We keep hearing from school tech teachers and maker clubs who want a robot arm small enough for a desk that a beginner can teach without writing code. Please design a servo-driven desktop arm with a small replica beside it. You work the replica by hand, the arm follows live, you store poses as you go, and then it plays them back. We expect to sell about 100 sets a year.

It has to pick up and move 10 mm cubes lying at any angle, and carry up to 10 g. Put at least ten practice cubes in the set. I want 130 mm or more from the turning axis to the middle of the grip, and at least 160 degrees each of turn, shoulder and elbow. Neither unit should take more than 120 x 120 mm of desk, not counting cables or what the arms overhang, and the whole set should stay under 200 g without cubes or adapter. It runs from an ordinary 5 V, 3 A USB-C adapter, so it can never ask for more than 15 W, even with everything jammed.

It's for indoor use. The arm must stay put on a smooth desk at full stretch with its load, and people with rough benches need a way to fix both units down. The replica should stay where you leave it when you let go, and be workable with one hand. I also want one switch within reach of that hand that cuts power to the motors. Things will wear out or get broken, so a teacher with a screwdriver must be able to swap a motor or a sensor without breaking any joints apart.

## Design

**What the brief comes down to**

The worst pose is the arm held out level with 10 g in the jaws. I allow 27 g for the upper arm with two servos, 18 g for the forearm with its servo and gripper, 81 g for the whole arm and 80 g for the replica. These masses are estimates.

**1. Four 9 g servos, and where they sit**

Standard servos weigh about 40 g, so four would use 160 g of the 200 g allowed. Micro servos take 36 g. They give 0.18 N m at stall and are rated 0.06 N m continuously.

- Reach: the shoulder axis stands 8 mm behind the turning axis. The upper arm is 77 mm between axes and the grip lies 89 mm beyond the elbow, so reach at shoulder height is 77 + 89 - 8 = 158 mm. A cube on the desk sets the length, because the upper arm goes no lower than level: 65 mm between axes would reach only about 120 mm there, and 12 mm more gives 120 + 12 = 132 mm.
- Shoulder: (10 g x 166 mm + 18 g x 102 mm + 27 g x 39 mm) x g = 0.045 N m, within the continuous rating.
- Elbow: (10 g x 89 mm + 18 g x 25 mm) x g = 0.013 N m.
- Base: its axis is vertical, so it carries no weight torque, only friction and acceleration.

Each joint hangs on its servo's output from one side. A second bearing would need a forked link at shoulder and elbow. Only about 0.5 N hangs outboard of the shoulder, so I use the servo's plain bearings, though their play stays open.

**2. Links that carry the servos**

The upper arm is a 5 mm plate, 121 x 24 mm, with a servo at each end. At its 16.6 mm waist, full stall torque gives 180 / (5 x 16.6² / 6) = 0.8 MPa. The base servo bends it sideways, worst where a servo's window leaves 11.3 mm: 180 / (11.3 x 5² / 6) = 3.8 MPa. Printed PLA bears about 40 MPa, so stiffness and screw room set the size, not strength. The shoulder axis is 67 mm above the base's underside. The plate's 22 mm end then swings down to 45 mm and clears the turret disc, whose top is at 40.4 mm.

At turn, shoulder and elbow, the horn lies in a fitted recess that carries the torque. A short pilot reaches the horn's own screw seat, so the centre screw clamps horn and link together.

**3. Jaws without pivots**

Geared jaws need pivots, and a servo at the jaw root puts its weight further out. Instead, the servo sits in the forearm near the elbow and pulls a thread that closes two springy jaws made as one PETG piece.

- The jaws open to 16 mm, since a 10 mm cube measures 14.1 mm across its corners.
- The horn's second hole, 7.4 mm out, draws about 7 mm of thread in 85 degrees.
- Holding 10 g at an assumed friction of 0.3 needs 0.098 / (2 x 0.3) = 0.16 N. I estimate 0.8 N of squeeze.
- The thread is 0.18 mm nylon. Its stretch spares the jaws and the servo, so a thicker or braided line must not replace it.

The price is grip torque. From the outermost hole, 12.2 mm out, with a turn of 60 degrees, I estimate 0.066 N m on a cube, slightly over the continuous rating. Two holes in, the thread's lever at the end of the turn falls from 11.3 to 7.1 mm: 0.066 x 7.1 / 11.3 = 0.041 N m at the same pull, within the rating.

**4. Keeping an 81 g arm on the desk**

Leaning back with its load, the arm puts its weight beyond the rim of a 60 mm disc, by about 25 N mm. A disc near 95 mm would just balance it at rest. The base servo can still twist the base with up to 180 N mm, far more than dry friction under 91 g can hold. Grip on the desk is needed either way, so the disc stays at 60 mm and stands on micro-suction tape. For rough benches, each unit has two M2 inserts underneath.

Inserts alone would leave the teacher to find a board, so the set includes one for each unit, 90 x 30 x 2 mm. Both units have their inserts 48 mm apart, so one shape serves both. Two countersunk M2 x 5 screws hold the unit from below, and two 3 x 12 mm wood screws, 80 mm apart and clear of both bases, hold the board to the bench. At the replica, the thumb levers are turned aside to reach them. The screws, to come in a bag, aren't in the model yet.

**5. A replica for two axes, thumb levers for two**

A swivelling replica would need another bearing and would twist its sensor leads, and the grip needs a command of its own anyway. So link and finger command shoulder and elbow, and two thumb levers command turn and grip. Only angles are read, so the replica needn't be to scale: 60 mm link, finger about 44 mm long.

Preset trimmers of this size last about 200 sweeps. I use 3/8 inch conductive-plastic potentiometers, good for 50,000. Printed journals and stops take the hand's sideways force, not the sensors.

At the link's pivot and the finger's, a felt ring is squeezed from 3 to 2.3 mm. Holding link and finger out level needs about 7 N mm, and I estimate 11 N mm of friction.

**6. Electronics inside the replica**

A separate controller box would take more desk and add a set of leads. The board fits in the replica's base, under a deck with two buttons and the motor switch. Four stalled servos draw 4 x 0.7 = 2.8 A, inside the adapter's 3 A. The switch turns off a MOSFET in the servo supply, while the controller keeps its own fused rail.

**7. Leads keep their plugs**

Each clip or slot on the way is open or passes a plug. The base servo's lead leaves through a 3.2 x 10 mm slot, which its 2.5 x 7.6 mm plug passes on edge. Slack loops serve the joints, and a twist tie stops against the base's clip when the leads are pulled. A cable tie would have to be cut to swap a motor; this one opens by hand. Wound twice it is 1 mm thick, and no more would fit, since the housing is only 0.2 mm away. Plus is the middle pin and each pulse line has 1k, so a reversed plug does no harm.

**Making 100 sets**

There are eighteen different plastic shapes, and 100 sets a year can't carry eighteen moulds. All are filament printed.

- Base and master base: PLA, 90% infill for weight.
- Turntable and both posts: PLA, solid.
- Upper arm: PLA, front face down, so bending runs along the layers. Forearm: PLA, top down.
- Gripper: PETG, on edge, so the jaws bend along their beads.
- Deck, link plates, finger and levers: PLA. Finger light, at 15% infill.
- Caps: PLA, 0.1 mm layers.
- Cubes: PLA, eleven a set.
- Fixing boards: PLA, solid, underside up, two a set.
- Pads: laser-cut micro-suction tape.
- Board: FR4, etched and soldered.
- Bought: servos with horns, potentiometers, felts, switches, connectors, screws, nuts, washers, inserts, a twist tie, nylon line.

**Assembly**

1. Centre all servos, and set the inserts in post and base. Snip the double horn, fit it and the turntable to the base servo, then screw on the post from below. The post covers the centre screw, so this comes first.
2. Pass that servo's plug out through the base's side slot, press the servo in, screw its rear ear from below, and stick on the pad.
3. Screw two servos to the upper arm, fit their horns, and fix the arm to the post.
4. Fit nut, gripper, root screw, servo and horn to the forearm, then hang it on the elbow.
5. Stretch the line once, tie it, pass it through the horn's second hole from the hub, and weave the tail through the spare holes for later take-up.
6. Fit the master base with inserts, pad, lever sensors, levers and the board with its caps, and plug those sensors in.
7. Build post, link and finger on the deck. Plug in their sensors while the deck lies alongside, then close it.
8. Lay the servo leads in their clips, tie them at the base, plug in the servos and set the joint limits, with the grip's where the empty jaws just meet.

For service, servos unscrew and lift out. The sensors in post and link push out of their crush ribs from behind; those under the levers are pulled out by their shafts.

**Check against the brief**

- 10 g payload: shoulder and elbow torque met, and grip torque too by estimate, 0.041 N m against 0.06; hold on the cube and grip servo heating to be tested.
- Any cube angle: the jaws fit round it, 16 mm against 14.1 mm; the hold on a cube caught by its corners is to be tested.
- Ten cubes: met, eleven.
- 130 mm reach: met, 158 mm at shoulder height and about 132 mm for a cube on the desk.
- 160 degrees: met, 180 at each servo. With the upper arm low, the gripper reaches the desk before the elbow's travel ends.
- 120 x 120 mm: met, 60 mm round and 76 x 102 mm over the thumb levers' swing. On its fixing board the arm takes 60 x 90 mm, and the replica's board stays within that swing.
- Under 200 g: 81 + 80 g for the units, 13 g for the fixing boards and 4 g for their screws make 178 g, estimated; to be weighed.
- 15 W: about 14 W with all servos stalled, plus 0.1 W of logic. The margin is thin and rests on an assumed 0.7 A a servo; to be tested. Above 0.74 A each, their supply needs a current limiter.
- Staying put: missed on weight alone. The arm's pad should hold about 190 N mm on a smooth, clean desk, against 25 N mm of tipping; to be tested, and if it lifts, the disc must grow past 95 mm. Rough benches: met once each unit's four screws join its board in the parts list.
- Replica holds its pose and works with one hand: to be tested.
- Live following, storing and playback: not shown; the firmware has to be written, then tested.
- Indoor use: PLA softens near 60 °C, far above a room. Whether a servo under long load warms its pocket that far is to be tested; if so, those parts go to PETG.
- Motor switch: met, 18 mm from one thumb lever's pivot and 44 mm from the other's. There is no brake, so a stopped arm may sink; if it drops when loaded, the shoulder needs a balance spring.
- Repair: nothing has to be broken apart. Motors: met with a screwdriver, since the twist tie opens by hand; its hold against the clip has to be tested. Sensors: met, if spares come with their leads on.

Weak spots: the jaws are 1.2 mm thick, and a 2 N sideways knock at a tip gives about 2 x 48.6 / 2.06 = 47 MPa, enough to bend one for good. Until the jaws get stops against that, each set needs a spare gripper, which it lacks. The gripper must not be stored shut, so the firmware has to open it when playback ends. Bearing play at three joints adds up at the tips, where a cube's corners leave (16 - 14.1) / 2 = 0.95 mm a side. It has to be measured; if it is more, shoulder and elbow need the second bearing.

design.py (build123d, millimetres) builds the pieces and their assembly, and ends with product, the parts list, where each made piece names the folder of its shop programs. Its other words: bodies: what moves as one, the first standing still; joins: how the copies of a body hold; joints: a tree, each at 0 in the pose drawn; stops: copies that meet at the end of a range; couples: gears, screws, belts and cables; cables: drawn only; order: each copy with the way it comes from, and how far; show: about six seconds of the product at work; beside: lies by the product; limbs: a latch, tab or flap that bends as part of its piece; yearly: how many are made in a year; spec: the ratings, loads, sizes and flows of such a product; drives: what moves each axis; tools: tool points with their payload. Part 1 of 2:

FILE: design.py
"""A printed desktop arm with four micro servos and a thread-pulled gripper, and the hand-moved master that teaches it."""

from math import acos, atan2, cos, degrees, dist, radians, sin, sqrt

from build123d import *


FIT = 0.15  # a side, where a printed pocket locates a part
PLAY = 0.25  # a side, round the servos
CRUSH, CRUSH_RIB_D = 0.15, 1.4  # by which each crush rib is tight, so that it takes up the scatter of a print
LEAD_IN, EDGE = 0.4, 0.5  # at the mouth of a fit; on the outer edges of the links
LAYER = 0.2
PILOT = 0.8  # pilot hole of a tapping screw, times its diameter
THROUGH = 60  # deeper than any piece is thick

# Non-slip pads of micro-suction tape under both bases
PAD_T, PAD_INSET, PAD_HOLE = 0.5, 0.5, 5

# Micro servo, SG90 size; heights differ from maker to maker, and the pockets suit these
SERVO_L, SERVO_W = 22.8, 12.2
SERVO_UP, SERVO_DOWN = 5, 16  # case above and below the underside of the ears
SERVO_AXIS = 6.1  # shaft from the near end of the case
SERVO_MID = SERVO_AXIS - SERVO_L / 2
SERVO_SEAMS = (-1.2, -12.9)
SERVO_RIB_PITCHES = (15, 8.4)  # along and across
EARS_L, EAR_T, EAR_PITCH, EAR_HOLE, EAR_SLIT = 32.3, 2, 27.8, 2, 1
EAR_XS = (SERVO_MID - EAR_PITCH / 2, SERVO_MID + EAR_PITCH / 2)
COLLAR_D, COLLAR_TOP, GEAR_COVER_D, GEAR_COVER_X = 11.6, 9, 5.6, -4.2
SPLINE_D, SPLINE_ROOT_D, SPLINE_TEETH, SPLINE_TOP = 4.8, 4.4, 21, 11.4  # 21-tooth micro servo spline
OUTPUT_FOOT, OUTPUT_THREAD = 6, 4.6
LEAD_Z, LEAD_T, LEAD_W, LEAD_SUNK = -12, 1.1, 3.3, 1.5
LEAD_NOTCH = (1.4, 3.8)  # lets the lead pass as a servo goes into its window
HORN_FOOT, HORN_TOP, HORN_HUB_D, HORN_T = 9.3, 13.4, 7.6, 1.5
HORN_SEAT, HORN_BORE = 12.3, 5
HORN_REACH, HORN_ROOT_W, HORN_TIP_D, HORN_HOLE = 14, 5.4, 3.8, 1.1
HORN_HOLES = (5, 7.4, 9.8, 12.2)
DOUBLE_HORN_REACH, HORN_SNIP, SNIP_ROOM = 16, HORN_HOLES[2], 0.5  # the servo's double horn, snipped off through its third holes

# Screws: diameter, length, head diameter, head height
CASE_SCREW = (2.9, 9.5, 5.5, 2.4)
TENON_SCREW = (2, 6.5, 3.8, 1.7)
M2, M2_HEAD, M2_HEAD_H, M2_CLEAR, M2_PITCH = 2, 4, 1.6, 2.4, 0.4
M2_BORE, SHORT_M2, LONG_M2, EAR_M2, ROOT_M2 = 4.6, 4, 6, 8, 10
NUT_AF, NUT_H = 4, 1.2  # DIN 562 M2
WASHER_D, WASHER_BORE, WASHER_T = 5, 2.2, 0.3
INSERT_D, INSERT_L = 3, 3
EAR_GRIP = EAR_M2 - EAR_T - NUT_H - 3 * M2_PITCH  # leaves three threads beyond the nut

# Base of the arm
DISC_D, DISC_T, DISC_X, DISC_ROUND = 60, 4, -2, 1.6
HOUSING_TOP, HOUSING_W, HOUSING_FRONT, HOUSING_BACK, HOUSING_CORNER, HOUSING_ROUND = 20.6, 17.2, -8.8, 21.2, 2.6, 0.8
NOSES_L, NOSE_W, NOSE_CORNER = 35.6, 12.4, 3.6
WINDOW_W, WINDOW_H, WINDOW_Z = 5.5, 2.6, 14.4
PLUG_WAY, PLUG_WAY_X = (3.2, 10), -6  # in the housing's far wall; a servo plug passes it on edge
GUIDE_WALL, GUIDE_L, GUIDE_W, GUIDE_H, GUIDE_SLIT = 2.4, 4, 5.4, 6.6, 1.6  # open clips, which take each flat lead on edge
BASE_GUIDE = (14, 12)
BUNDLE_D, TIE_W, TIE_T, TWIST = 4.4, 4, 1, (2.5, 6)  # a twist tie on the leads, two turns thick, stops against the clip when they are pulled; diameter and length of its twisted end
BUNDLE_Z = DISC_T + TIE_T + BUNDLE_D / 2
FIXING = (DISC_X, 24)  # two inserts underneath, to screw the arm to a board

# Fixing boards for rough benches, one shape for both units: width, length and thickness; then x, y and turn of each
PLANK, PLANK_CORNER, BENCH_SCREW = (30, 90, 2), 3, (0, 40)
PLANKS = [(130, 60, 90), (130, 100, 90)]

# Turntable and shoulder post
TABLE_D, TABLE_Z, LOWER_T, UPPER_T, TABLE_ROUND, TABLE_SEAM = 25, 30.6, 4.8, 5, 1.2, 0.5
TABLE_SCREWS = [(0, -8.7), (0, 8.7)]
TABLE_SEAT = 2.2
SPIGOT_D, SPIGOT_H, SPIGOT_ROOM = 9, 1.4, 2
POST_W, POST_T, POST_HEAD_D, POST_KNEE = 17.5, 4.6, 24, 15
POST_FRONT_R, POST_BACK_R = 30, 10
SHOULDER_X, SHOULDER_Z = 8, 67
POST_HORN_ANGLE, POST_HORN_DEEP = 250, 2
CENTRE_BORE, CENTRE_WEB = 6, 1.2
HORN_Y = POST_T / 2 - POST_HORN_DEEP  # where the shoulder and elbow horns bear
EARS_Y = HORN_Y + HORN_TOP

# Upper arm
UPPER_L, UPPER_W, UPPER_PLATE, UPPER_END, UPPER_CORNER = 77, 24, 5, 22, 10
UPPER_WAIST = (16.6, 9, 21)  # width, length, length over the flares
UPPER_BACK_Y = 14.3
EAR_POCKET = UPPER_BACK_Y - EARS_Y + EAR_T
LEAD_SLOT, UPPER_SLOT_X = (3, 8.6), UPPER_L + 14.2
UPPER_ANGLE = 135.3

# Forearm: x runs back from the elbow, y up, z toward the viewer from the far face
FORE_W, FORE_TOP, FORE_BOTTOM, FORE_NOSE, FORE_ROUND = 18, 13.6, 3.5, -43.3, 0.8
FORE_BELLY = [(-15.5, FORE_BOTTOM), (-12.2, 5.4), (-8, 7.1), (-2, 7.8), (4.2, 6.8), (9, 5.4)]
FORE_TAIL = [FORE_BELLY[-1], (9.8, 7.6), (8.6, 10.8), (5.6, 12.8), (0.6, FORE_TOP)]
CHEEK_D, CHEEK_T, CHEEK_RUN, CHEEK_HORN_DEEP = 21.4, 4.2, -26, 1.6
GRIP_X = -10.6
CHEEK_SLOT, CHEEK_SLOT_W, CHEEK_SLOT_ANGLE = (3.4, 6.2), 2.2, -45  # open at the rim, so that the grip servo's lead is laid in
DOVETAIL_NECK, DOVETAIL_W, DOVETAIL_L = 6.4, 9.6, 4.8
NUT_X = -35.6
FORE_ANGLE = 13

# Gripper: x runs back from the forearm's nose, z up from its underside
JAW_H, JAW_T, JAW_TIP_ROUND, JAW_BEND = 8.6, 1.2, 1.2, 7
ROOT_GAP, ROOT_T, ROOT_W, ROOT_SEAT = 0.4, 2.2, 16, -0.8
JAW_LINE = [(-1.6, 7.6), (-9, 13.9), (-29, 12.2), (-38.5, 9), (-50.6, 9)]
JAW_GAP = 16
RIBS, RIB_PITCH, RIB_X = 7, 1.2, -45.8
LUG_X, LUG_Y, LUG_L, LUG_W, LUG_H, LUG_HOLE = -26.5, 10.4, 4.6, 4, 6.2, 1.8
KNOT = (-15.8, 0, 8)
THREAD_D, KNOT_D = 0.18, 1  # nylon line, stretched once before it is tied; its give spares jaws and servo when they close on a load
JAW_HINGE = (-ROOT_GAP - ROOT_T, 8.4)
JAW_CLOSE, GRIP_TURN = 9.6, 85  # the empty jaws meet at the end of the horn's turn

# Potentiometer in a trimmer's case, 3/8 inch square (3310 size, without bush), pins at the side
POT_W, POT_T, POT_HUB_D = 9.5, 4.8, 2.6
POT_SHAFT_D, POT_SHAFT_L, POT_FLAT = 3.17, 5.6, 2.4  # 1/8 inch shaft with a flat
POT_PIN_D, POT_PIN_L, PITCH = 0.5, 3, 2.54
POT_WINDOW_L = 20
POT_RIB_PITCH, SHAFT_RIB_ANGLE = 6, 125  # crush ribs beside the case, and round the shaft from its flat
RIBBON_T = 0.8

# Base and deck of the master
MASTER_X, MASTER_Y = 40.2, -68.8
MASTER_H, DECK_H, DECK_ROUND, MASTER_ROUND = 8, 8, 2, 0.6
LOBE, LOBE_R, LOBE_BLEND = (26.3, 31), 12.2, 10
DECK_NOSE, DECK_NOSE_R, DECK_EAR_ANGLE, DECK_EAR_R, DECK_BLEND = (-3.5, 0), 16, 95, 6.5, 3.5
DECK_SCREW, DECK_BORE, DECK_SEAT, CASE_CLEAR = (2.5, 21.5), 7.6, 3.6, 3.3
DECK_PEG = (-4, 24.5)
MASTER_FIXING = (10, FIXING[1])  # two inserts underneath, to screw the master to a board
SENSOR_WAY = (6, 3.4)  # through the deck behind the post; a sensor plug passes it
BUTTON, CAP_D, CAP_HOLE, CAP_PROUD, CAP_FLANGE_D, CAP_FLANGE_T = (12, 12.6), 10.4, 11.2, 2.3, 12.6, 2
CAP_PLAY = 0.5  # between flange and deck, so that the deck never presses a button
CAP_ROOM_D = CAP_FLANGE_D + CAP_HOLE - CAP_D  # each flange has as much play inside the deck as its cap has in the hole
MARK_H, MARK_W, MARK_L, MARK_PITCH, MARK_DOT = 0.4, 1.1, 5, 2.4, 4
ROOM = [(-15.5, 6), (-5, 16), (6.5, 16), (9.5, 19.5), (25.5, 19.5)]  # half of the hollow for the board
FLOOR, CEILING = 1.8, 13
POT_Z, POT_TURN, WIRE_WAY_W = 1.6, 45, 7
HUB_D, HUB_H, LEVER_W, LEVER_T, LEVER_L, LEVER_GAP = 18, 6, 8, 2.5, 16, 0.3
LEVER_Z = POT_Z + POT_T + LEVER_GAP
LEVER_BACK, LEVER_SWING = 20, 180
NEAR_LEVER, FAR_LEVER = -52, 5

# Post, link and finger of the master
BLADE_T, BLADE_W, RUB_GAP, FELT_GAP = 5, 20, 0.1, 0.3
BOSS_D, BOSS_H, JOURNAL_D, JOURNAL_PLAY, JOURNAL_LEAD = 15, 2, 8, 0.3, 0.3  # each pivot runs in a boss, which also seats the trimmer
MAST_X, MAST_RISE, MAST_LEAN, MAST_L, MAST_BEND = 7, 19.4, 60, 26.5, 16
TENON_W, TENON_H, TENON_WALL, TENON_PITCH = 13, 4, 1.4, 8
GROOVE_W, GROOVE_DEEP = 3, 2
LINK_L, LINK_WAIST, LINK_ANGLE = 60, (12.8, 12, 20), 132.4
LINK_GAP = FELT_GAP + BLADE_T + BOSS_H + RUB_GAP
SPACER = [(-6.5, -BLADE_W / 2), (15, -BLADE_W / 2), (15, -1), (8.5, BLADE_W / 2), (-6.5, BLADE_W / 2)]  # its slant and its corner stop the finger
LINK_BORE, LINK_SEAT = 6.6, 3
PEG_D, PEG_H, PEGS = 2.6, 2.4, [(11.8, -7.2), (7.6, 4)]
PEG_SLOT = 0.6  # by which the second hole of each pair of pegs is longer, in link and base
LINK_WAY_Y, LINK_WAY_W, LINK_WAY_DEEP = -3.9, 2.6, 1.4
STOP_R, STOP_ARC, STOP_H = (7.8, 9.9), 35, 1.8
FELT_D, FELT_BORE, FELT_T, FELT_SUNK = 17, 13, 3, 2  # squeezed by a fifth once the link's screw is tight
FINGER_T, FINGER_HUB = LINK_GAP - RUB_GAP - FELT_GAP, 1.8
REBATE_SQUARE = 11  # blunts the two points of the rebate for the finger's hub
FINGER_BACK = [(-12.5, 2), (-16.5, 0.3), (-22.5, 0.4), (-29.5, 1.5), (-35, 0.4), (-39.8, -2.5), (-42.2, -6.7), (-42.4, -11.4), (-41, -14.5), (-38, -15.2), (-35.2, -12.3), (-31.2, -10.2), (-26.5, -9.9)]
FINGER_BELLY = [FINGER_BACK[-1], (-21.6, -12.6), (-15.7, -14.8), (-10.5, -14.9), (-3, -12.4)]
FINGER_ROOTS = (135, 298)
FINGER_RANGE = (-65, 193)
FINGER_FLAT = LINK_ANGLE + sum(FINGER_RANGE) / 2  # puts the middle of the finger's swing on the middle of the trimmer's 270 degrees

# Controller board and the parts that stand on it
BOARD_Z, BOARD_T, BOARD_GAP = 3.4, 1.6, 0.5
BOARD_TOP = BOARD_Z + BOARD_T
BOARD_EDGE = ROOM[-1][0] - BOARD_GAP
BOARD_SCREW, BOARD_HOLE, BOARD_BOSS_D, BOARD_LEDGE = (-3, 12), 2.2, 6.5, 1.2
LEG_L = 2.6
TACT_W, TACT_BODY, TACT_RIM, TACT_H, TACT_STEM, TACT_SQUARE, TACT_TRAVEL = 6, 3.5, 4.3, 7.3, 3.5, 2.4, 0.25
TACT_PINS, TACT_HOLE = (6.5, 4.5), 1.1
HEADER, HEADER_HOLE, HEADER_PIN, HEADER_BACK, HEADER_OUT, SERVOS = (21, 1.5), 1, 0.64, 1.5, 6, 4
SERVO_PLUG_L, CONTACT_GRIP = 14, 0.04
USB, USB_W, USB_H, USB_L, USB_LEGS, USB_SLOT = (21.6, -13), 8.94, 3.16, 6.8, ((-3, 0.8), 4.32), (1.2, 0.6)  # USB type C receptacle
USB_PLUG = (14, 8.4)  # room for a USB type C overmould
SWITCH, SWITCH_L, SWITCH_W, SWITCH_H, SWITCH_LEVER, SWITCH_TRAVEL = (22.4, 13.2), 8.6, 4.4, 4.5, (2, 2, 4), 2  # OS102011MS2QN1 slide switch
SWITCH_HOLES = [(-4.1, 1.5), (-2, 0.8), (0, 0.8), (2, 0.8), (4.1, 1.5)]
KNOB, KNOB_PROUD, KNOB_FLANGE = (4.2, 5), 5, (5.4, 9.6, 2.6)  # the stop's cap stands on the deck behind the post
SOCKETS = [(-8.5, 3.5, 0), (-8.5, -3.5, 0), (3.5, 9.5, 90), (3.5, -9.5, -90)]  # JST SH: shoulder, elbow, far lever, near lever
SOCKET_BACK, SOCKET_FRONT, SOCKET_W, SOCKET_H, SOCKET_MOUTH, SENSOR_PLUG_OUT = -1.7, 2.6, 5, 2.9, (3, 4, 1.9), 1.8

# Crates: x, y and turn of each
CRATE, CRATE_PANEL, CRATE_SUNK = 10, 7.4, 0.4
CRATES = [(-93, 67, 11), (31, 155, 68), (-129, 6, 47), (-94, -30, 76), (-109, -38, 64), (-69, -73, 71), (-30, -76, 42), (71, 6, 86)]
CRATES += [(270, 47, 84), (299, 376, 7), (347, 350, 52)]

UP = (Align.CENTER, Align.CENTER, Align.MIN)
DOWN = (Align.CENTER, Align.CENTER, Align.MAX)
AHEAD = (Align.MIN, Align.CENTER, Align.CENTER)
FLIP = Rot(180, 0, 0)


def polar(radius, angle, centre=(0, 0)):
    return (centre[0] + radius * cos(radians(angle)), centre[1] + radius * sin(radians(angle)))


def bearing(start, end):
    return degrees(atan2(end[1] - start[1], end[0] - start[0]))


def both_sides(point):
    return [(point[0], -point[1]), (point[0], point[1])]


def tangent(point, centre, radius, side):
    """Where a line from the point touches the circle."""
    return polar(radius, bearing(centre, point) + side * degrees(acos(radius / dist(point, centre))), centre)


def blend(first, second, radius):
    """The hollow arc that joins two circles of an outline running anticlockwise."""
    (a, ra), (b, rb) = first, second
    span = dist(a, b)
    turn = degrees(acos((span**2 + (ra + radius) ** 2 - (rb + radius) ** 2) / (2 * span * (ra + radius))))
    return polar(ra + radius, bearing(a, b) - turn, a), -radius


def arc_outline(circles):
    """A face bounded by arcs of circles that touch in turn; a hollow arc has a negative radius."""
    joints = [Vector(a) + (Vector(b) - Vector(a)) * (ra / (ra - rb)) for (a, ra), (b, rb) in zip(circles, circles[1:] + circles[:1])]
    with BuildSketch() as outline:
        with BuildLine():
            for k, (centre, radius) in enumerate(circles):
                start, end = (bearing(centre, tuple(joint)) for joint in (joints[k - 1], joints[k]))
                CenterArc(centre, abs(radius), start, (end - start) % 360 - (360 if radius < 0 else 0))
        make_face()
    return outline.sketch


def near(vertices, *points):
    return [vertices.sort_by_distance(point)[0] for point in points]


def waisted(length, width, corner, waist, ease):
    """The outline of a link, about its middle."""
    narrow, short, long = waist
    half = [(length / 2, width / 2), (long / 2, width / 2), (short / 2, narrow / 2)]
    top = half + [(-x, y) for x, y in reversed(half)]
    with BuildSketch() as outline:
        Polygon(*top, *[(x, -y) for x, y in reversed(top)], align=None)
        fillet([v for v in outline.vertices() if abs(v.X) < long], ease)
        fillet([v for v in outline.vertices() if abs(v.X) > long], corner)
    return outline.sketch


def horn_outline(reach, angles, grow=0.0, snip=None):
    with BuildSketch() as outline:
        Circle(HORN_HUB_D / 2 + grow)
        tip, root_w, tip_w = reach - HORN_TIP_D / 2, HORN_ROOT_W / 2 + grow, HORN_TIP_D / 2 + grow
        for angle in angles:
            Polygon((0, -root_w), (tip, -tip_w), (tip, tip_w), (0, root_w), align=None, rotation=angle)
            with Locations(polar(tip, angle)):
                Circle(tip_w)
        if snip:
            Rectangle(2 * snip, THROUGH, mode=Mode.INTERSECT)
    return outline.sketch


def funnel(outline, inward=-1):
    """The lead-in of a pocket of that outline, which opens at z = 0 and runs down (-1) or up (1)."""
    with BuildPart() as lead:
        with BuildSketch():
            add(outline)
            offset(amount=LEAD_IN, kind=Kind.INTERSECTION)
        extrude(amount=inward * LEAD_IN, taper=45)
    return lead.part


def horn_pocket(reach, angles, depth, snip=None):
    """The room for a horn, in the servo's frame; a pilot is left standing, so that the centre screw clamps on the horn's own seat."""
    outline = horn_outline(reach, angles, FIT, snip)
    with BuildPart() as pocket:
        extrude(Pos(0, 0, HORN_TOP) * outline, depth, dir=(0, 0, -1))
        add(Pos(0, 0, HORN_TOP - depth) * funnel(outline, 1))
        with BuildPart(mode=Mode.SUBTRACT) as pilot:
            with Locations((0, 0, HORN_SEAT)):
                Cylinder(HORN_BORE / 2 - FIT, HORN_TOP - HORN_SEAT, align=UP)
            chamfer(pilot.edges().sort_by(Axis.Z)[0], JOURNAL_LEAD)
    return pocket.part


def spline_outline():
    step = 180 / SPLINE_TEETH
    with BuildSketch() as outline:
        Polygon(*[polar((SPLINE_ROOT_D if k % 2 else SPLINE_D) / 2, k * step) for k in range(2 * SPLINE_TEETH)], align=None)
    return outline.sketch


def d_outline(play=0.0):
    """The section of a trimmer's shaft, its flat toward +x; the play is on the round side only."""
    with BuildSketch() as outline:
        Circle(POT_SHAFT_D / 2 + play)
        with Locations((POT_FLAT - POT_SHAFT_D / 2, 0)):
            Rectangle(POT_SHAFT_D, 2 * POT_SHAFT_D, align=(Align.MIN, Align.CENTER), mode=Mode.SUBTRACT)
    return outline.sketch


def shaft_hole(depth):
    """The hole that is pressed on a trimmer's shaft, from its mouth at z = 0 downward; two crush ribs hold flat against flat."""
    with BuildPart() as hole:
        with BuildSketch():
            add(d_outline(FIT))
            with Locations(*both_sides(polar((POT_SHAFT_D + CRUSH_RIB_D) / 2 - CRUSH, SHAFT_RIB_ANGLE))):
                Circle(CRUSH_RIB_D / 2, mode=Mode.SUBTRACT)
        extrude(amount=-depth)
        Cone(POT_FLAT - POT_SHAFT_D / 2 - FIT, POT_SHAFT_D / 2 + FIT + JOURNAL_LEAD, 2 * LEAD_IN, align=DOWN)
    return hole.part


def ribbed_pocket(length, width, play, depth, side_pitch, end_pitch=None, lead=LEAD_IN):
    """A pocket from z = 0 downward for a case of that size; pairs of crush ribs on its sides and ends take up the play."""
    beyond = CRUSH_RIB_D - 2 * CRUSH
    with BuildPart() as pocket:
        with BuildSketch():
            Rectangle(length + 2 * play, width + 2 * play)
            with GridLocations(side_pitch, width + beyond, 2, 2):
                Circle(CRUSH_RIB_D / 2, mode=Mode.SUBTRACT)
            if end_pitch:
                with GridLocations(length + beyond, end_pitch, 2, 2):
                    Circle(CRUSH_RIB_D / 2, mode=Mode.SUBTRACT)
        extrude(amount=-depth)
        with BuildSketch():
            Rectangle(length + 2 * (play + lead), width + 2 * (play + lead))
        extrude(amount=-(lead + play + CRUSH + LAYER), taper=45)
    return pocket.part


def servo_pocket(depth):
    return ribbed_pocket(SERVO_L, SERVO_W, PLAY, depth, *SERVO_RIB_PITCHES)


def pot_seat():
    """The window for a trimmer that goes in from z = 0, with room for its pins toward -x, and the bore of the pivot in the boss behind it."""
    half = POT_W / 2 + FIT
    ledge, step = sqrt((BOSS_D / 2) ** 2 - half**2) - FIT, JOURNAL_D + RUB_GAP
    with BuildPart() as seat:
        add(ribbed_pocket(POT_W, POT_W, FIT, POT_T, POT_RIB_PITCH, lead=0))
        with Locations((-half, 0)):
            Box(POT_WINDOW_L - 2 * half, 2 * half, POT_T, align=(Align.MAX, Align.CENTER, Align.MAX))
        with Locations((-ledge, 0)):
            Box(POT_WINDOW_L - half - ledge, 2 * half, BLADE_T + BOSS_H, align=(Align.MAX, Align.CENTER, Align.MAX))
        with Locations((0, 0, -POT_T)):  # a slot, a square and an octagon let the bore be printed over the window
            Box(step, 2 * half, LAYER, align=DOWN)
            Box(step, step, 2 * LAYER, align=DOWN)
        with BuildSketch(Plane.XY.offset(-POT_T)):
            RegularPolygon(step / 2, 8, major_radius=False, rotation=22.5)
        extrude(amount=-3 * LAYER)
        Cylinder(JOURNAL_D / 2, BLADE_T + BOSS_H, align=DOWN)
        with Locations((0, 0, -BLADE_T - BOSS_H)):
            Cone(JOURNAL_D / 2 + JOURNAL_LEAD, JOURNAL_D / 2, JOURNAL_LEAD, align=UP)
    return seat.part


def journal(height):
    """The hub that runs in a boss, standing on z = 0."""
    with BuildPart() as hub:
        Cylinder((JOURNAL_D - JOURNAL_PLAY) / 2, height, align=UP)
        chamfer(hub.edges().sort_by(Axis.Z)[-1], JOURNAL_LEAD)
    return hub.part


def peg_slot():
    """The slot for the second of two pegs, from its mouth at z = 0 downward; its x points at the first peg."""
    with BuildPart() as slot:
        with BuildSketch():
            SlotCenterToCenter(PEG_SLOT, PEG_D + 2 * FIT)
        extrude(amount=-PEG_H - LEAD_IN)
        with BuildSketch():
            SlotCenterToCenter(PEG_SLOT, PEG_D + 2 * LEAD_IN)
        extrude(amount=FIT - LEAD_IN, taper=45)
    return slot.part


def felt_groove():
    with BuildSketch() as groove:
        Circle(FELT_D / 2 + FIT)
        Circle(FELT_BORE / 2 - FIT, mode=Mode.SUBTRACT)
    return groove.sketch


def stop_lug(angle, arc, radii=STOP_R):
    with BuildSketch() as lug:
        with BuildLine():
            inner, outer = (CenterArc((0, 0), radius, angle - arc / 2, arc) for radius in radii)
            Line(inner @ 0, outer @ 0)
            Line(inner @ 1, outer @ 1)
        make_face()
    return lug.sketch


def guide_outline():
    """Two posts whose barbs leave a slit between them."""
    inner, slit, top = GUIDE_W / 2, GUIDE_SLIT / 2, GUIDE_H + 1.2
    with BuildSketch() as clip:
        Polygon((inner, 0), (inner + GUIDE_WALL, 0), (inner + GUIDE_WALL, top), (slit + LEAD_IN, top), (slit, top - LEAD_IN), (slit, GUIDE_H), (inner, GUIDE_H - inner + slit), align=None)
        fillet(near(clip.vertices(), (inner + GUIDE_WALL, top)), 1)
        mirror(about=Plane.YZ)
    return clip.sketch


def dovetail(grow=0.0):
    with BuildSketch() as key:
        Polygon((0, -DOVETAIL_NECK / 2), (DOVETAIL_L, -DOVETAIL_W / 2), (DOVETAIL_L, DOVETAIL_W / 2), (0, DOVETAIL_NECK / 2), align=None)
        Rectangle(2 * ROOT_GAP, DOVETAIL_NECK, align=(Align.MAX, Align.CENTER))
        if grow:
            offset(amount=grow, kind=Kind.INTERSECTION)
    return key.sketch


def mouth(length, width):
    """The lead-in of a rectangular pocket that opens upward at z = 0."""
    with BuildPart() as funnel:
        with BuildSketch():
            Rectangle(length + 2 * LEAD_IN, width + 2 * LEAD_IN)
        extrude(amount=-LEAD_IN, taper=45)
    return funnel.part


def bridged_seat(hole, span):
    """Two steps, a slot and a square, that let a screw's seat at z = 0 be printed over its open bore."""
    with BuildPart() as steps:
        with BuildSketch():
            Rectangle(hole, span)
            Circle(span / 2, mode=Mode.INTERSECT)
        extrude(amount=-LAYER)
        Box(hole, hole, 2 * LAYER, align=DOWN)
    return steps.part


# ---------------------------------------------------------------- the arm


def make_base():
    middle = -SERVO_MID
    with BuildPart() as base:
        with BuildSketch():
            with Locations(((HOUSING_FRONT + HOUSING_BACK) / 2, 0)):
                RectangleRounded(HOUSING_BACK - HOUSING_FRONT, HOUSING_W, HOUSING_CORNER)
            with Locations((middle, 0)):
                RectangleRounded(NOSES_L, NOSE_W, NOSE_CORNER)
        extrude(amount=HOUSING_TOP)
        fillet(base.edges().group_by(Axis.Z)[-1], HOUSING_ROUND)
        with Locations((DISC_X, 0)):
            Cylinder(DISC_D / 2, DISC_T, align=UP)
        rims = base.edges().filter_by(GeomType.CIRCLE).filter_by(lambda e: e.radius > DISC_D / 3).sort_by(Axis.Z)
        fillet(rims[-1], DISC_ROUND)
        chamfer(base.faces().sort_by(Axis.Z)[0].outer_wire().edges(), LEAD_IN)
        with Locations((middle, 0, HOUSING_TOP)):
            add(servo_pocket(HOUSING_TOP - DISC_T), mode=Mode.SUBTRACT)
        with Locations((-EAR_XS[0], 0)):  # one screw from below holds down the rear ear, which the arm's weight lifts
            Cylinder(M2_CLEAR / 2, HOUSING_TOP, align=UP, mode=Mode.SUBTRACT)
            Cylinder(M2_BORE / 2, HOUSING_TOP - EAR_GRIP, align=UP, mode=Mode.SUBTRACT)
            add(Pos(0, 0, HOUSING_TOP - EAR_GRIP) * FLIP * bridged_seat(M2_CLEAR, M2_BORE), mode=Mode.SUBTRACT)
        with Locations((-EAR_XS[0], 0, DISC_T)):
            Box(M2_BORE, M2_BORE - 2 * FIT, HOUSING_TOP - EAR_GRIP - DISC_T, align=(Align.MAX, Align.CENTER, Align.MIN), mode=Mode.SUBTRACT)
        with BuildSketch(Plane.XY.offset(DISC_T)), Locations((-SERVO_AXIS, 0)):  # room under the front ear for the lead to turn
            RectangleRounded(EARS_L - SERVO_L - LEAD_IN, LEAD_NOTCH[1] + 1, 1.5)
        extrude(amount=HOUSING_TOP, mode=Mode.SUBTRACT)
        with BuildSketch(Plane.XZ), Locations((PLUG_WAY_X, DISC_T + LAYER + PLUG_WAY[1] / 2)):
            SlotOverall(PLUG_WAY[1], PLUG_WAY[0], rotation=90)
        extrude(amount=-HOUSING_W, mode=Mode.SUBTRACT)
        with Locations(*both_sides(FIXING)):
            Cylinder(INSERT_D / 2, INSERT_L + LAYER, align=UP, mode=Mode.SUBTRACT)
        with Locations((0, 0, WINDOW_Z)):
            Box(DISC_D / 2, WINDOW_W, WINDOW_H, align=(Align.MAX, Align.CENTER, Align.CENTER), mode=Mode.SUBTRACT)
        extrude(Plane.YZ.shift_origin((0, BASE_GUIDE[1], DISC_T)).offset(BASE_GUIDE[0]) * guide_outline(), GUIDE_L / 2, both=True)
    return base.part


def make_base_pad():
    with BuildPart() as pad:
        with BuildSketch():
            with Locations((DISC_X, 0)):
                Circle(DISC_D / 2 - PAD_INSET)
            with Locations(*both_sides(FIXING), (-EAR_XS[0], 0)):
                Circle(PAD_HOLE / 2, mode=Mode.SUBTRACT)
        extrude(amount=PAD_T)
    return pad.part


def make_turntable():
    recess = HOUSING_TOP + HORN_TOP - TABLE_Z
    with BuildPart() as table:
        Cylinder(TABLE_D / 2, LOWER_T, align=UP)
        chamfer(table.edges().filter_by(GeomType.CIRCLE), TABLE_SEAM)
        with Locations((0, 0, LOWER_T)):
            Cylinder(SPIGOT_D / 2, SPIGOT_H, align=UP)
            chamfer(table.edges().sort_by(Axis.Z)[-1], LEAD_IN)
            Cylinder(M2_HEAD / 2 + LEAD_IN, SPIGOT_H, align=UP, mode=Mode.SUBTRACT)
        add(Pos(0, 0, recess - HORN_TOP) * horn_pocket(DOUBLE_HORN_REACH, (0, 180), recess, HORN_SNIP + SNIP_ROOM), mode=Mode.SUBTRACT)
        Hole(M2_CLEAR / 2)
        with Locations(Plane.XY.rotated((180, 0, 0))), Locations(*TABLE_SCREWS):
            CounterBoreHole(M2_CLEAR / 2, M2_BORE / 2, TABLE_SEAT)
            add(Pos(0, 0, -TABLE_SEAT) * bridged_seat(M2_CLEAR, M2_BORE), mode=Mode.SUBTRACT)
    return table.part


def make_shoulder_post():
    axis = (SHOULDER_X, SHOULDER_Z - TABLE_Z - LOWER_T)
    front, back = (-POST_W / 2, POST_KNEE), (POST_W / 2, POST_KNEE)
    with BuildPart() as post:
        Cylinder(TABLE_D / 2, UPPER_T, align=UP)
        fillet(post.edges().sort_by(Axis.Z)[-1], TABLE_ROUND)
        chamfer(post.edges().sort_by(Axis.Z)[0], TABLE_SEAM)
        with BuildSketch(Plane.XZ) as side:
            with BuildLine():
                rim = tangent(back, axis, POST_HEAD_D / 2, 1), tangent(front, axis, POST_HEAD_D / 2, -1)
                Polyline(rim[1], front, (front[0], UPPER_T), (back[0], UPPER_T), back, rim[0])
                ThreePointArc(rim[0], polar(POST_HEAD_D / 2, 90, axis), rim[1])
            make_face()
            fillet(near(side.vertices(), front), POST_FRONT_R)
            fillet(near(side.vertices(), back), POST_BACK_R)
        extrude(amount=POST_T / 2, both=True)
        fillet([e for e in post.edges() if e.center().Z > UPPER_T + EDGE and abs(e.center().Y) > POST_T / 4], EDGE)
        pivot = Plane.XZ.shift_origin((axis[0], 0, axis[1]))
        add(pivot.offset(-EARS_Y) * horn_pocket(HORN_REACH, [POST_HORN_ANGLE], POST_HORN_DEEP), mode=Mode.SUBTRACT)
        with Locations(pivot.offset(POST_T / 2)):
            CounterBoreHole(M2_CLEAR / 2, CENTRE_BORE / 2, POST_T - POST_HORN_DEEP - CENTRE_WEB, POST_T)
        Cylinder(SPIGOT_D / 2 + FIT, SPIGOT_ROOM, align=UP, mode=Mode.SUBTRACT)
        with Locations(*TABLE_SCREWS):
            Cylinder(INSERT_D / 2, INSERT_L + 1, align=UP, mode=Mode.SUBTRACT)
    return post.part


def make_upper_arm():
    with BuildPart() as arm:
        extrude(Pos(UPPER_L / 2, 0) * waisted(UPPER_L + 2 * UPPER_END, UPPER_W, UPPER_CORNER, UPPER_WAIST, 4), UPPER_PLATE, dir=(0, 0, 1))
        chamfer(arm.edges().group_by(Axis.Z)[-1], LEAD_IN)
        fillet(arm.edges().group_by(Axis.Z)[0], EDGE)
        for servo in (Rot(0, 0, 180), Pos(UPPER_L, 0)):
            with Locations(servo * Pos(SERVO_MID, 0)):
                Box(SERVO_L + 2 * PLAY, SERVO_W + 2 * PLAY, UPPER_PLATE, align=UP, mode=Mode.SUBTRACT)
                Box(EARS_L + 2 * PLAY, SERVO_W + 2 * PLAY, EAR_POCKET, align=UP, mode=Mode.SUBTRACT)
                add(mouth(EARS_L + 2 * PLAY, SERVO_W + 2 * PLAY), rotation=(180, 0, 0), mode=Mode.SUBTRACT)
            with Locations(*[servo * Pos(x, 0) for x in EAR_XS]):
                Hole(M2_CLEAR / 2)
        with BuildSketch():
            with Locations((UPPER_SLOT_X, 0)):
                RectangleRounded(*LEAD_SLOT, 1)
        extrude(amount=UPPER_PLATE, mode=Mode.SUBTRACT)
        extrude(Plane((UPPER_L / 2, 0, 0), x_dir=(0, -1, 0), z_dir=(1, 0, 0)) * guide_outline(), GUIDE_L / 2, both=True)
    return arm.part


def make_forearm():
    top = Plane((0, FORE_TOP, FORE_W / 2), x_dir=(1, 0, 0), z_dir=(0, 1, 0))
    axis_y = FORE_TOP - JAW_H / 2
    with BuildPart() as forearm:
        with BuildSketch():
            with BuildLine():
                Polyline(FORE_TAIL[-1], (FORE_NOSE, FORE_TOP), (FORE_NOSE, FORE_BOTTOM), FORE_BELLY[0])
                Spline(*FORE_BELLY)
                Spline(*FORE_TAIL, tangents=(polar(1, 55), (-1, 0)), tangent_scalars=(1, 1))
            make_face()
        extrude(amount=FORE_W)
        chamfer(forearm.edges().group_by(Axis.Z)[-1], EDGE)
        chamfer(forearm.faces().sort_by(Axis.X)[0].edges().sort_by(Axis.Z)[0], FORE_ROUND)
        with BuildSketch():
            Circle(CHEEK_D / 2)
            foot = (CHEEK_RUN, FORE_BOTTOM)
            Polygon(foot, tangent(foot, (0, 0), CHEEK_D / 2, 1), (0, 0), (0, axis_y), (CHEEK_RUN, axis_y), align=None)  # gusset
        extrude(amount=CHEEK_T)
        with Locations(top * Pos(GRIP_X + SERVO_MID, 0)):
            add(servo_pocket(FORE_TOP - FORE_BOTTOM), mode=Mode.SUBTRACT)
        with Locations(top * Pos(GRIP_X + SERVO_MID, 0, FORE_BOTTOM - FORE_TOP)):
            Box(SERVO_L + 2 * PLAY, SERVO_W + 2 * PLAY, THROUGH, align=DOWN, mode=Mode.SUBTRACT)
        with Locations(top * Pos(GRIP_X + SERVO_AXIS, 0)):
            Box(2 * LEAD_NOTCH[0], LEAD_NOTCH[1], THROUGH, align=DOWN, mode=Mode.SUBTRACT)
        with BuildSketch(top), Locations((GRIP_X + SERVO_AXIS, 0)):  # one screw from below holds down the rear ear, which the thread's pull lifts
            SlotCenterPoint((0, 0), (EAR_XS[1] - SERVO_AXIS, 0), M2_CLEAR)
        extrude(amount=-EAR_GRIP, mode=Mode.SUBTRACT)
        with BuildSketch(top.offset(-EAR_GRIP)), Locations((GRIP_X + SERVO_AXIS, 0)):
            SlotCenterPoint((0, 0), (EAR_XS[1] - SERVO_AXIS, 0), M2_BORE)
        extrude(amount=-THROUGH, mode=Mode.SUBTRACT)
        extrude(top * Pos(FORE_NOSE, 0) * dovetail(FIT), JAW_H, dir=(0, -1, 0), mode=Mode.SUBTRACT)
        add(top * Pos(FORE_NOSE, 0) * funnel(dovetail(FIT)), mode=Mode.SUBTRACT)
        with Locations(top * Pos(NUT_X, 0)):
            Box(NUT_H + 2 * FIT, NUT_AF + 2 * FIT, JAW_H / 2 + NUT_AF / 2 + FIT, align=DOWN, mode=Mode.SUBTRACT)
            add(mouth(NUT_H + 2 * FIT, NUT_AF + 2 * FIT), mode=Mode.SUBTRACT)
        with Locations(Plane.YZ.shift_origin((0, axis_y, FORE_W / 2)).offset(FORE_NOSE)):
            Cylinder(M2_CLEAR / 2, ROOT_SEAT + ROOT_M2 + 0.6, align=UP, mode=Mode.SUBTRACT)
        add(Pos(0, 0, CHEEK_HORN_DEEP - HORN_TOP) * horn_pocket(HORN_REACH, [180], CHEEK_HORN_DEEP), mode=Mode.SUBTRACT)
        with Locations((0, 0, CHEEK_T)):
            Hole(M2_CLEAR / 2, CHEEK_T)
            Cylinder(CENTRE_BORE / 2, CHEEK_T - CHEEK_HORN_DEEP - CENTRE_WEB, align=DOWN, mode=Mode.SUBTRACT)
        with BuildSketch():
            with Locations(polar(CHEEK_D / 4, CHEEK_SLOT_ANGLE, CHEEK_SLOT)):
                SlotCenterToCenter(CHEEK_D / 2, CHEEK_SLOT_W, rotation=CHEEK_SLOT_ANGLE)
        extrude(amount=CHEEK_T, mode=Mode.SUBTRACT)
    return forearm.part


def make_gripper():
    pad = RIBS * RIB_PITCH
    with BuildPart() as gripper:
        with BuildSketch() as plan:
            with BuildLine():
                FilletPolyline(*JAW_LINE, radius=JAW_BEND)
                offset(amount=JAW_T / 2, side=Side.BOTH)
            make_face()
            face_y = JAW_LINE[-1][1] - JAW_T / 2
            ribs = [(RIB_X - pad / 2 + k * RIB_PITCH / 2, JAW_GAP / 2 if k % 2 else face_y + 0.1) for k in range(2 * RIBS + 1)]
            Polygon(*ribs, align=None)
            mirror(about=Plane.XZ)
            with Locations((-ROOT_GAP - ROOT_T / 2, 0)):
                Rectangle(ROOT_T, ROOT_W)
            fillet(near(plan.vertices(), *both_sides((JAW_HINGE[0], JAW_LINE[0][1]))), 2)
            fillet(near(plan.vertices(), *both_sides((-ROOT_GAP, ROOT_W / 2))), LEAD_IN)
            add(dovetail())
        extrude(amount=JAW_H)
        chamfer([e for e in gripper.edges().group_by(Axis.Z)[0] if e.center().X > DOVETAIL_L / 4], LEAD_IN)
        with BuildSketch(Plane.XZ):  # rounds the corners of the tips
            with Locations((JAW_LINE[-1][0] - JAW_T / 2, JAW_H / 2)):
                RectangleRounded(2 * THROUGH, JAW_H, JAW_TIP_ROUND, align=(Align.MIN, Align.CENTER))
        extrude(amount=THROUGH, both=True, mode=Mode.INTERSECT)
        with BuildSketch() as lugs:
            with Locations(*both_sides((LUG_X, LUG_Y))):
                Rectangle(LUG_L, LUG_W)
            fillet([v for v in lugs.vertices() if abs(v.Y) < LUG_Y], 1.2)
        extrude(amount=LUG_H)
        with Locations(*both_sides((LUG_X, LUG_Y))):
            Hole(LUG_HOLE / 2)
        with Locations(Plane((-ROOT_GAP - ROOT_T, 0, JAW_H / 2), z_dir=(-1, 0, 0))):
            CounterBoreHole(M2_CLEAR / 2, M2_HEAD / 2 + PLAY, ROOT_GAP + ROOT_T + ROOT_SEAT)
    return gripper.part


def make_crate():
    with BuildPart() as crate:
        Box(CRATE, CRATE, CRATE, align=UP)
        chamfer(crate.edges(), 0.3)
        for side in crate.faces().filter_by(lambda f: f.area > CRATE**2 / 2 and abs(f.normal_at().Z) < 0.1):
            with BuildSketch(side):
                Rectangle(CRATE_PANEL, CRATE_PANEL)
            extrude(amount=-CRATE_SUNK, taper=30, mode=Mode.SUBTRACT)
    return crate.part


def make_fixing_board():
    """Goes under either base on a rough bench; the unit's screws are sunk in its underside, at z = 0."""
    with BuildPart() as plank:
        with BuildSketch():
            RectangleRounded(*PLANK[:2], PLANK_CORNER)
        extrude(amount=PLANK[2])
        with Locations(*[Pos(0, y) * FLIP for y in (-FIXING[1], FIXING[1])]):
            CounterSinkHole(M2_CLEAR / 2, M2_HEAD / 2, THROUGH, 90)
        with Locations(*both_sides(BENCH_SCREW)):
            Hole(CASE_CLEAR / 2)
    return plank.part


# ---------------------------------------------------------------- the master

DISC = ((0, 0), DISC_D / 2)
NEAR_LOBE, FAR_LOBE = ((centre, LOBE_R) for centre in both_sides(LOBE))
LOBED = [DISC, blend(DISC, NEAR_LOBE, LOBE_BLEND), NEAR_LOBE, blend(NEAR_LOBE, DISC, LOBE_BLEND), DISC, blend(DISC, FAR_LOBE, LOBE_BLEND), FAR_LOBE, blend(FAR_LOBE, DISC, LOBE_BLEND)]
LOBE_POTS = [Pos(LOBE[0], side * LOBE[1], POT_Z) * Rot(0, 0, side * POT_TURN) for side in (-1, 1)]
CAP_Z = CEILING - CAP_PLAY
SLIDER_TOP = BOARD_TOP + SWITCH_H + SWITCH_LEVER[2]
MAST_KNEE = (0, MAST_RISE)
MAST_AXIS = polar(MAST_L, MAST_LEAN, MAST_KNEE)


def room_outline(gap=0.0):
    with BuildSketch() as room:
        Polygon(*[(x, -y) for x, y in ROOM], *reversed(ROOM), align=None)
        if gap:
            offset(amount=-gap, kind=Kind.INTERSECTION)
        fillet(room.vertices(), 1)
    return room.sketch


def rear_windows():
    """The windows in the master's back: one for the supply plug, and one that closes round the four servo plugs and spares their pins."""
    with BuildPart() as windows:
        for y, width, sill in ((USB[1], USB_PLUG[0], BOARD_TOP + (USB_H - USB_PLUG[1]) / 2), (HEADER[1], SERVOS * PITCH + 2 * PLAY, BOARD_TOP - LAYER)):
            with Locations((BOARD_EDGE, y, sill)):
                Box(THROUGH, width, CEILING - sill, align=(Align.MIN, Align.CENTER, Align.MIN))
    return windows.part


def make_master_base():
    with BuildPart() as base:
        extrude(arc_outline(LOBED), MASTER_H, dir=(0, 0, 1))
        chamfer(base.edges().group_by(Axis.Z)[0], LEAD_IN)
        fillet(base.edges().group_by(Axis.Z)[-1], MASTER_ROUND)
        extrude(Pos(0, 0, FLOOR) * room_outline(BOARD_LEDGE), MASTER_H, dir=(0, 0, 1), mode=Mode.SUBTRACT)
        extrude(Pos(0, 0, BOARD_Z) * room_outline(), MASTER_H, dir=(0, 0, 1), mode=Mode.SUBTRACT)
        with Locations((0, 0, FLOOR)):
            with Locations(*both_sides(BUTTON)):  # props under the buttons
                Cylinder(TACT_STEM / 2, BOARD_Z - FLOOR, align=UP)
            with Locations(*both_sides(BOARD_SCREW)):
                Cylinder(BOARD_BOSS_D / 2, BOARD_Z - FLOOR, align=UP)
        with Locations(*both_sides(BOARD_SCREW)):
            Hole(INSERT_D / 2)
        with Locations(*LOBE_POTS):
            Box(LOBE_R + WIRE_WAY_W + 2, WIRE_WAY_W, MASTER_H, align=(Align.MAX, Align.CENTER, Align.MIN), mode=Mode.SUBTRACT)
            with Locations((0, 0, POT_T)):
                add(ribbed_pocket(POT_W, POT_W, FIT, POT_T, POT_RIB_PITCH), mode=Mode.SUBTRACT)
        with Locations(*[(x, y, MASTER_H) for x, y in both_sides(LOBE)]):  # each lever's hub runs in a well
            Cylinder(HUB_D / 2 + FIT, MASTER_H - POT_Z - POT_T, align=DOWN, mode=Mode.SUBTRACT)
            Cone(HUB_D / 2 + FIT, HUB_D / 2 + FIT + JOURNAL_LEAD, JOURNAL_LEAD, align=DOWN, mode=Mode.SUBTRACT)
        with Locations(*both_sides(MASTER_FIXING)):
            Cylinder(INSERT_D / 2, INSERT_L + 1, align=UP, mode=Mode.SUBTRACT)
        with Locations(*[(x, y, BOARD_TOP) for x, y in both_sides((SOCKETS[2][0] - SOCKET_W / 2 - LEAD_IN, ROOM[2][1]))]):  # the levers' plugs go in and their wires turn here
            Box(2 * SOCKET_W, 4.6, MASTER_H, align=(Align.MIN, Align.CENTER, Align.MIN), mode=Mode.SUBTRACT)
        with Locations(*[(x, y, MASTER_H) for x, y in both_sides(DECK_SCREW)]):
            CounterSinkHole(PILOT * CASE_SCREW[0] / 2, CASE_SCREW[0] / 2, MASTER_H - 0.8, 90)
        near_peg, far_peg = both_sides(DECK_PEG)
        with Locations((*near_peg, MASTER_H)):
            CounterSinkHole(PEG_D / 2 + FIT, PEG_D / 2 + LEAD_IN, PEG_H + LEAD_IN, 90)
        add(Pos(*far_peg, MASTER_H) * Rot(0, 0, bearing(far_peg, near_peg)) * peg_slot(), mode=Mode.SUBTRACT)
        add(rear_windows(), mode=Mode.SUBTRACT)
    return base.part


def make_master_pad():
    with BuildPart() as pad:
        with BuildSketch():
            add(arc_outline([(centre, radius - PAD_INSET) for centre, radius in LOBED]))
            with Locations(*both_sides(MASTER_FIXING)):
                Circle(PAD_HOLE / 2, mode=Mode.SUBTRACT)
        extrude(amount=PAD_T)
    return pad.part


def make_master_deck():
    nose = (DECK_NOSE, DECK_NOSE_R)
    near_ear, far_ear = ((polar(DISC_D / 2 - DECK_EAR_R, side * DECK_EAR_ANGLE), DECK_EAR_R) for side in (-1, 1))
    circles = [*LOBED, DISC, far_ear, blend(far_ear, nose, DECK_BLEND), nose, blend(nose, near_ear, DECK_BLEND), near_ear]
    inside = CEILING - MASTER_H
    with BuildPart() as deck:
        extrude(arc_outline(circles), DECK_H, dir=(0, 0, 1))
        fillet(deck.edges().group_by(Axis.Z)[-1], DECK_ROUND)
        extrude(room_outline(), inside, dir=(0, 0, 1), mode=Mode.SUBTRACT)
        with Locations(*both_sides(BUTTON)):
            Cylinder(CAP_ROOM_D / 2, inside, align=UP, mode=Mode.SUBTRACT)
        with BuildSketch():  # a slot for each thumb lever, whose back wall is the stop at both ends
            with Locations(Pos(*both_sides(LOBE)[0]) * Rot(0, 0, LEVER_BACK)):
                Circle(HUB_D / 2 + LEAD_IN)
                with Locations((0, LEVER_W / 2)):
                    Rectangle(2 * (LEVER_L + 1), LEVER_L + LEVER_W, align=(Align.CENTER, Align.MAX))
            mirror(about=Plane.XZ)
        extrude(amount=inside, mode=Mode.SUBTRACT)
        with Locations((MAST_X, 0, DECK_H)):  # socket of the post
            Box(TENON_W + 2 * (FIT + TENON_WALL), BLADE_T + 2 * (FIT + TENON_WALL), TENON_H + 1.6, align=DOWN)
            Box(TENON_W + 2 * FIT, BLADE_T + 2 * FIT, TENON_H, align=DOWN, mode=Mode.SUBTRACT)
            with GridLocations(TENON_PITCH, 0, 2, 1):
                Hole(M2_CLEAR / 2)
                add(Pos(0, 0, -TENON_H) * bridged_seat(M2_CLEAR, BLADE_T + 2 * FIT), mode=Mode.SUBTRACT)
            Box(GROOVE_W, BLADE_T + 2 * FIT, DECK_H, align=DOWN, mode=Mode.SUBTRACT)
            with Locations((0, BLADE_T / 2 + FIT)):
                Box(*SENSOR_WAY, DECK_H, align=(Align.CENTER, Align.MIN, Align.MAX), mode=Mode.SUBTRACT)
        with Locations(Plane.XY.offset(inside)):
            with Locations(*[Pos(*point) * FLIP for point in both_sides(BUTTON)]):
                CounterSinkHole(CAP_HOLE / 2, CAP_HOLE / 2 + JOURNAL_LEAD, DECK_H, 90)
            with Locations(SWITCH):
                slot = (KNOB[0] + 2 * PLAY, KNOB[1] + SWITCH_TRAVEL + 4 * PLAY)
                Box(*slot, DECK_H, align=UP, mode=Mode.SUBTRACT)
                add(FLIP * mouth(*slot), mode=Mode.SUBTRACT)
        with Locations((0, 0, DECK_H)):
            with Locations(*both_sides(DECK_SCREW)):
                CounterBoreHole(CASE_CLEAR / 2, DECK_BORE / 2, DECK_H - DECK_SEAT)
                add(Pos(0, 0, DECK_SEAT - DECK_H) * bridged_seat(CASE_CLEAR, DECK_BORE), mode=Mode.SUBTRACT)
        add(Pos(0, 0, -MASTER_H) * rear_windows(), mode=Mode.SUBTRACT)
        with Locations(*both_sides(DECK_PEG)):
            Cylinder(PEG_D / 2, PEG_H, align=DOWN)
        chamfer(deck.edges().group_by(Axis.Z)[0], LEAD_IN)
    return deck.part

def make_master_post():
    with BuildPart() as post:
        with BuildSketch():
            with BuildLine():
                FilletPolyline((0, 0), MAST_KNEE, MAST_AXIS, radius=MAST_BEND)
            trace(line_width=BLADE_W)
            with Locations(MAST_AXIS):
                Circle(BLADE_W / 2)
        extrude(amount=-BLADE_T)
        chamfer([e for e in post.edges().group_by(Axis.Z)[-1] if e.center().Y > EDGE], LEAD_IN)
        Box(TENON_W, TENON_H, BLADE_T, align=(Align.CENTER, Align.MAX, Align.MAX))
        chamfer(post.faces().sort_by(Axis.Y)[0].edges(), LEAD_IN)
        with Locations((*MAST_AXIS, -BLADE_T)):
            Cylinder(BOSS_D / 2, BOSS_H, align=DOWN)
        extrude(Pos(*MAST_AXIS, -BLADE_T) * stop_lug(MAST_LEAN + 180, 180 - STOP_ARC, (JOURNAL_D / 2, STOP_R[1])), STOP_H, dir=(0, 0, -1))  # the window parts it into two stops
        add(Pos(*MAST_AXIS) * Rot(0, 0, MAST_LEAN) * pot_seat(), mode=Mode.SUBTRACT)
        with BuildSketch(Plane.XY.offset(-BLADE_T)):  # groove for the wires
            with BuildLine():
                FilletPolyline((0, -TENON_H), MAST_KNEE, polar(-BLADE_W / 2, MAST_LEAN, MAST_AXIS), radius=MAST_BEND)
            trace(line_width=GROOVE_W)
        extrude(amount=GROOVE_DEEP, mode=Mode.SUBTRACT)
        with Locations(Plane.XZ.shift_origin((0, 0, -BLADE_T / 2)).offset(TENON_H)), GridLocations(TENON_PITCH, 0, 2, 1):
            Hole(PILOT * TENON_SCREW[0] / 2, TENON_SCREW[1])
    return post.part


def link_outline():
    return waisted(LINK_L + BLADE_W, BLADE_W, BLADE_W / 2 - 0.5, LINK_WAIST, 1.5)


def make_link_front():
    with BuildPart() as plate:
        extrude(link_outline(), BLADE_T, dir=(0, 0, 1))
        chamfer(plate.edges().group_by(Axis.Z)[-1], LEAD_IN)
        with Locations((LINK_L / 2, 0)):
            Cylinder(BOSS_D / 2, BOSS_H, align=DOWN)
        chamfer(plate.edges().sort_by(Axis.Z)[0], JOURNAL_LEAD)
        add(Pos(LINK_L / 2, 0, BLADE_T) * pot_seat(), mode=Mode.SUBTRACT)
        extrude(Pos(-LINK_L / 2, 0) * felt_groove(), FELT_SUNK, dir=(0, 0, 1), mode=Mode.SUBTRACT)
        with Locations((-LINK_L / 2, 0)):  # the rim inside the felt keeps the shoulder's trimmer in its window, clear of its rotor
            Cylinder(POT_HUB_D, FELT_SUNK, align=UP, mode=Mode.SUBTRACT)
        with Locations((0, 0, BLADE_T)):
            CounterBoreHole(CASE_CLEAR / 2, LINK_BORE / 2, BLADE_T - LINK_SEAT)
        add(Pos(0, 0, LINK_SEAT) * bridged_seat(CASE_CLEAR, LINK_BORE), mode=Mode.SUBTRACT)
        with Locations(Pos(*PEGS[0]) * FLIP):
            CounterSinkHole(PEG_D / 2 + FIT, PEG_D / 2 + LEAD_IN, PEG_H + LEAD_IN, 90)
        add(Pos(*PEGS[1]) * Rot(0, 0, bearing(PEGS[1], PEGS[0])) * FLIP * peg_slot(), mode=Mode.SUBTRACT)
    return plate.part


def make_link_back():
    with BuildPart() as plate:
        extrude(link_outline(), BLADE_T, dir=(0, 0, -1))
        chamfer(plate.edges().group_by(Axis.Z)[0], LEAD_IN)
        with Locations((LINK_L / 2, 0)):  # rebate for the finger's hub
            Cylinder(BLADE_W / 2 + LEAD_IN, FINGER_HUB, align=DOWN, mode=Mode.SUBTRACT)
            Box(REBATE_SQUARE, BLADE_W, FINGER_HUB, align=DOWN, mode=Mode.SUBTRACT)
        with BuildSketch():
            add(link_outline())
            Polygon(*SPACER, align=None, mode=Mode.INTERSECT)
        extrude(amount=LINK_GAP)
        with Locations((0, 0, LINK_GAP)):
            with Locations(*PEGS):
                Cylinder(PEG_D / 2, PEG_H, align=UP)
            chamfer(plate.edges().group_by(Axis.Z)[-1], LEAD_IN)
            Hole(PILOT * CASE_SCREW[0] / 2, CASE_SCREW[1])
            with Locations((0, LINK_WAY_Y)):
                Box(LINK_L, LINK_WAY_W, LINK_WAY_DEEP, align=DOWN, mode=Mode.SUBTRACT)
        extrude(Pos(-LINK_L / 2, 0) * stop_lug(MAST_LEAN - 90, STOP_ARC), STOP_H, dir=(0, 0, 1))
        with Locations((-LINK_L / 2, 0)):
            add(journal(BOSS_H))
            add(Pos(0, 0, BOSS_H) * shaft_hole(BOSS_H + BLADE_T), mode=Mode.SUBTRACT)
    return plate.part


def make_finger():
    with BuildPart() as finger:
        with BuildSketch():
            with BuildLine():
                hub = CenterArc((0, 0), BLADE_W / 2, FINGER_ROOTS[1], 360 - FINGER_ROOTS[1] + FINGER_ROOTS[0])
                Spline(hub @ 1, *FINGER_BACK, tangents=(hub % 1, polar(1, -8)), tangent_scalars=(1, 1))
                Spline(*FINGER_BELLY, hub @ 0, tangents=(polar(1, -30), hub % 0), tangent_scalars=(1, 1))
            make_face()
        extrude(amount=-FINGER_T)
        chamfer(finger.edges().group_by(Axis.Z)[-1], LEAD_IN)
        with Locations((0, 0, -FINGER_T)):
            Cylinder(BLADE_W / 2, FINGER_HUB, align=DOWN)
        extrude(Pos(0, 0, -FINGER_T - FINGER_HUB) * felt_groove(), FELT_SUNK, dir=(0, 0, 1), mode=Mode.SUBTRACT)
        Cylinder(BOSS_D / 2 + PLAY, BOSS_H + LAYER, align=DOWN, mode=Mode.SUBTRACT)  # room for the front plate's boss
        add(Pos(0, 0, -BOSS_H - LAYER) * journal(BOSS_H + LAYER))
        add(Rot(0, 0, FINGER_FLAT) * shaft_hole(FINGER_T + FINGER_HUB), mode=Mode.SUBTRACT)
    return finger.part


def make_thumb_lever():
    with BuildPart() as lever:
        Cylinder(HUB_D / 2, HUB_H, align=UP)
        with BuildSketch(Plane.XY.offset(HUB_H)):
            SlotCenterPoint((LEVER_L / 2, 0), (LEVER_L, 0), LEVER_W)
        extrude(amount=-LEVER_T)
        add(FLIP * shaft_hole(HUB_H), mode=Mode.SUBTRACT)
    return lever.part


def button_cap():
    """A cap without its sign; z = 0 is the top of its flange."""
    with BuildPart() as cap:
        Cylinder(CAP_D / 2, MASTER_H + DECK_H + CAP_PROUD - CAP_Z, align=UP)
        fillet(cap.edges().sort_by(Axis.Z)[-1], 1)
        Cylinder(CAP_FLANGE_D / 2, CAP_FLANGE_T, align=DOWN)
        with Locations((0, 0, BOARD_TOP + TACT_H - CAP_Z)):
            Box(TACT_SQUARE + 2 * PLAY, TACT_SQUARE + 2 * PLAY, CAP_FLANGE_T, align=DOWN, mode=Mode.SUBTRACT)
    return cap.part


def make_play_cap():
    with BuildPart() as cap:
        add(button_cap())
        with BuildSketch(cap.faces().sort_by(Axis.Z)[-1]), GridLocations(MARK_PITCH, 0, 2, 1):
            Rectangle(MARK_W, MARK_L)
        extrude(amount=MARK_H)
    return cap.part


def make_record_cap():
    with BuildPart() as cap:
        add(button_cap())
        with BuildSketch(cap.faces().sort_by(Axis.Z)[-1]):
            Circle(MARK_DOT / 2)
        extrude(amount=MARK_H)
    return cap.part


def make_switch_cap():
    """The cap of the servos' stop; z = 0 is the top of its flange."""
    with BuildPart() as cap:
        Box(*KNOB, MASTER_H + DECK_H + KNOB_PROUD - CAP_Z, align=UP)
        fillet(cap.edges().group_by(Axis.Z)[-1] + cap.edges().filter_by(Axis.Z), EDGE)
        Box(*KNOB_FLANGE, align=DOWN)
        socket = [size + 2 * PLAY for size in SWITCH_LEVER[:2]]
        with Locations((0, 0, SLIDER_TOP - CAP_Z)):
            Box(*socket, SWITCH_LEVER[2], align=DOWN, mode=Mode.SUBTRACT)
        add(Pos(0, 0, -KNOB_FLANGE[2]) * FLIP * mouth(*socket), mode=Mode.SUBTRACT)
    return cap.part


def header_pins():
    """Each servo's ground, supply and pulse pin, from the header's origin."""
    return [[(-row * PITCH, (k - (SERVOS - 1) / 2) * PITCH) for row in range(3)] for k in range(SERVOS)]


def usb_legs():
    return [point for x in USB_LEGS[0] for point in both_sides((x, USB_LEGS[1]))]


def make_board():
    with BuildPart() as board:
        with BuildSketch():
            add(room_outline(BOARD_GAP))
            with Locations(*both_sides(BOARD_SCREW)):
                Circle(BOARD_HOLE / 2, mode=Mode.SUBTRACT)
            with Locations(*both_sides(BUTTON)), GridLocations(*TACT_PINS, 2, 2):
                Circle(TACT_HOLE / 2, mode=Mode.SUBTRACT)
            with Locations(HEADER), Locations(*[pin for plug in header_pins() for pin in plug]):
                Circle(HEADER_HOLE / 2, mode=Mode.SUBTRACT)
            with Locations(USB), Locations(*usb_legs()):
                SlotOverall(*USB_SLOT, mode=Mode.SUBTRACT)
            for y, d in SWITCH_HOLES:
                with Locations((SWITCH[0], SWITCH[1] + y)):
                    Circle(d / 2, mode=Mode.SUBTRACT)
        extrude(amount=BOARD_T)
    return board.part
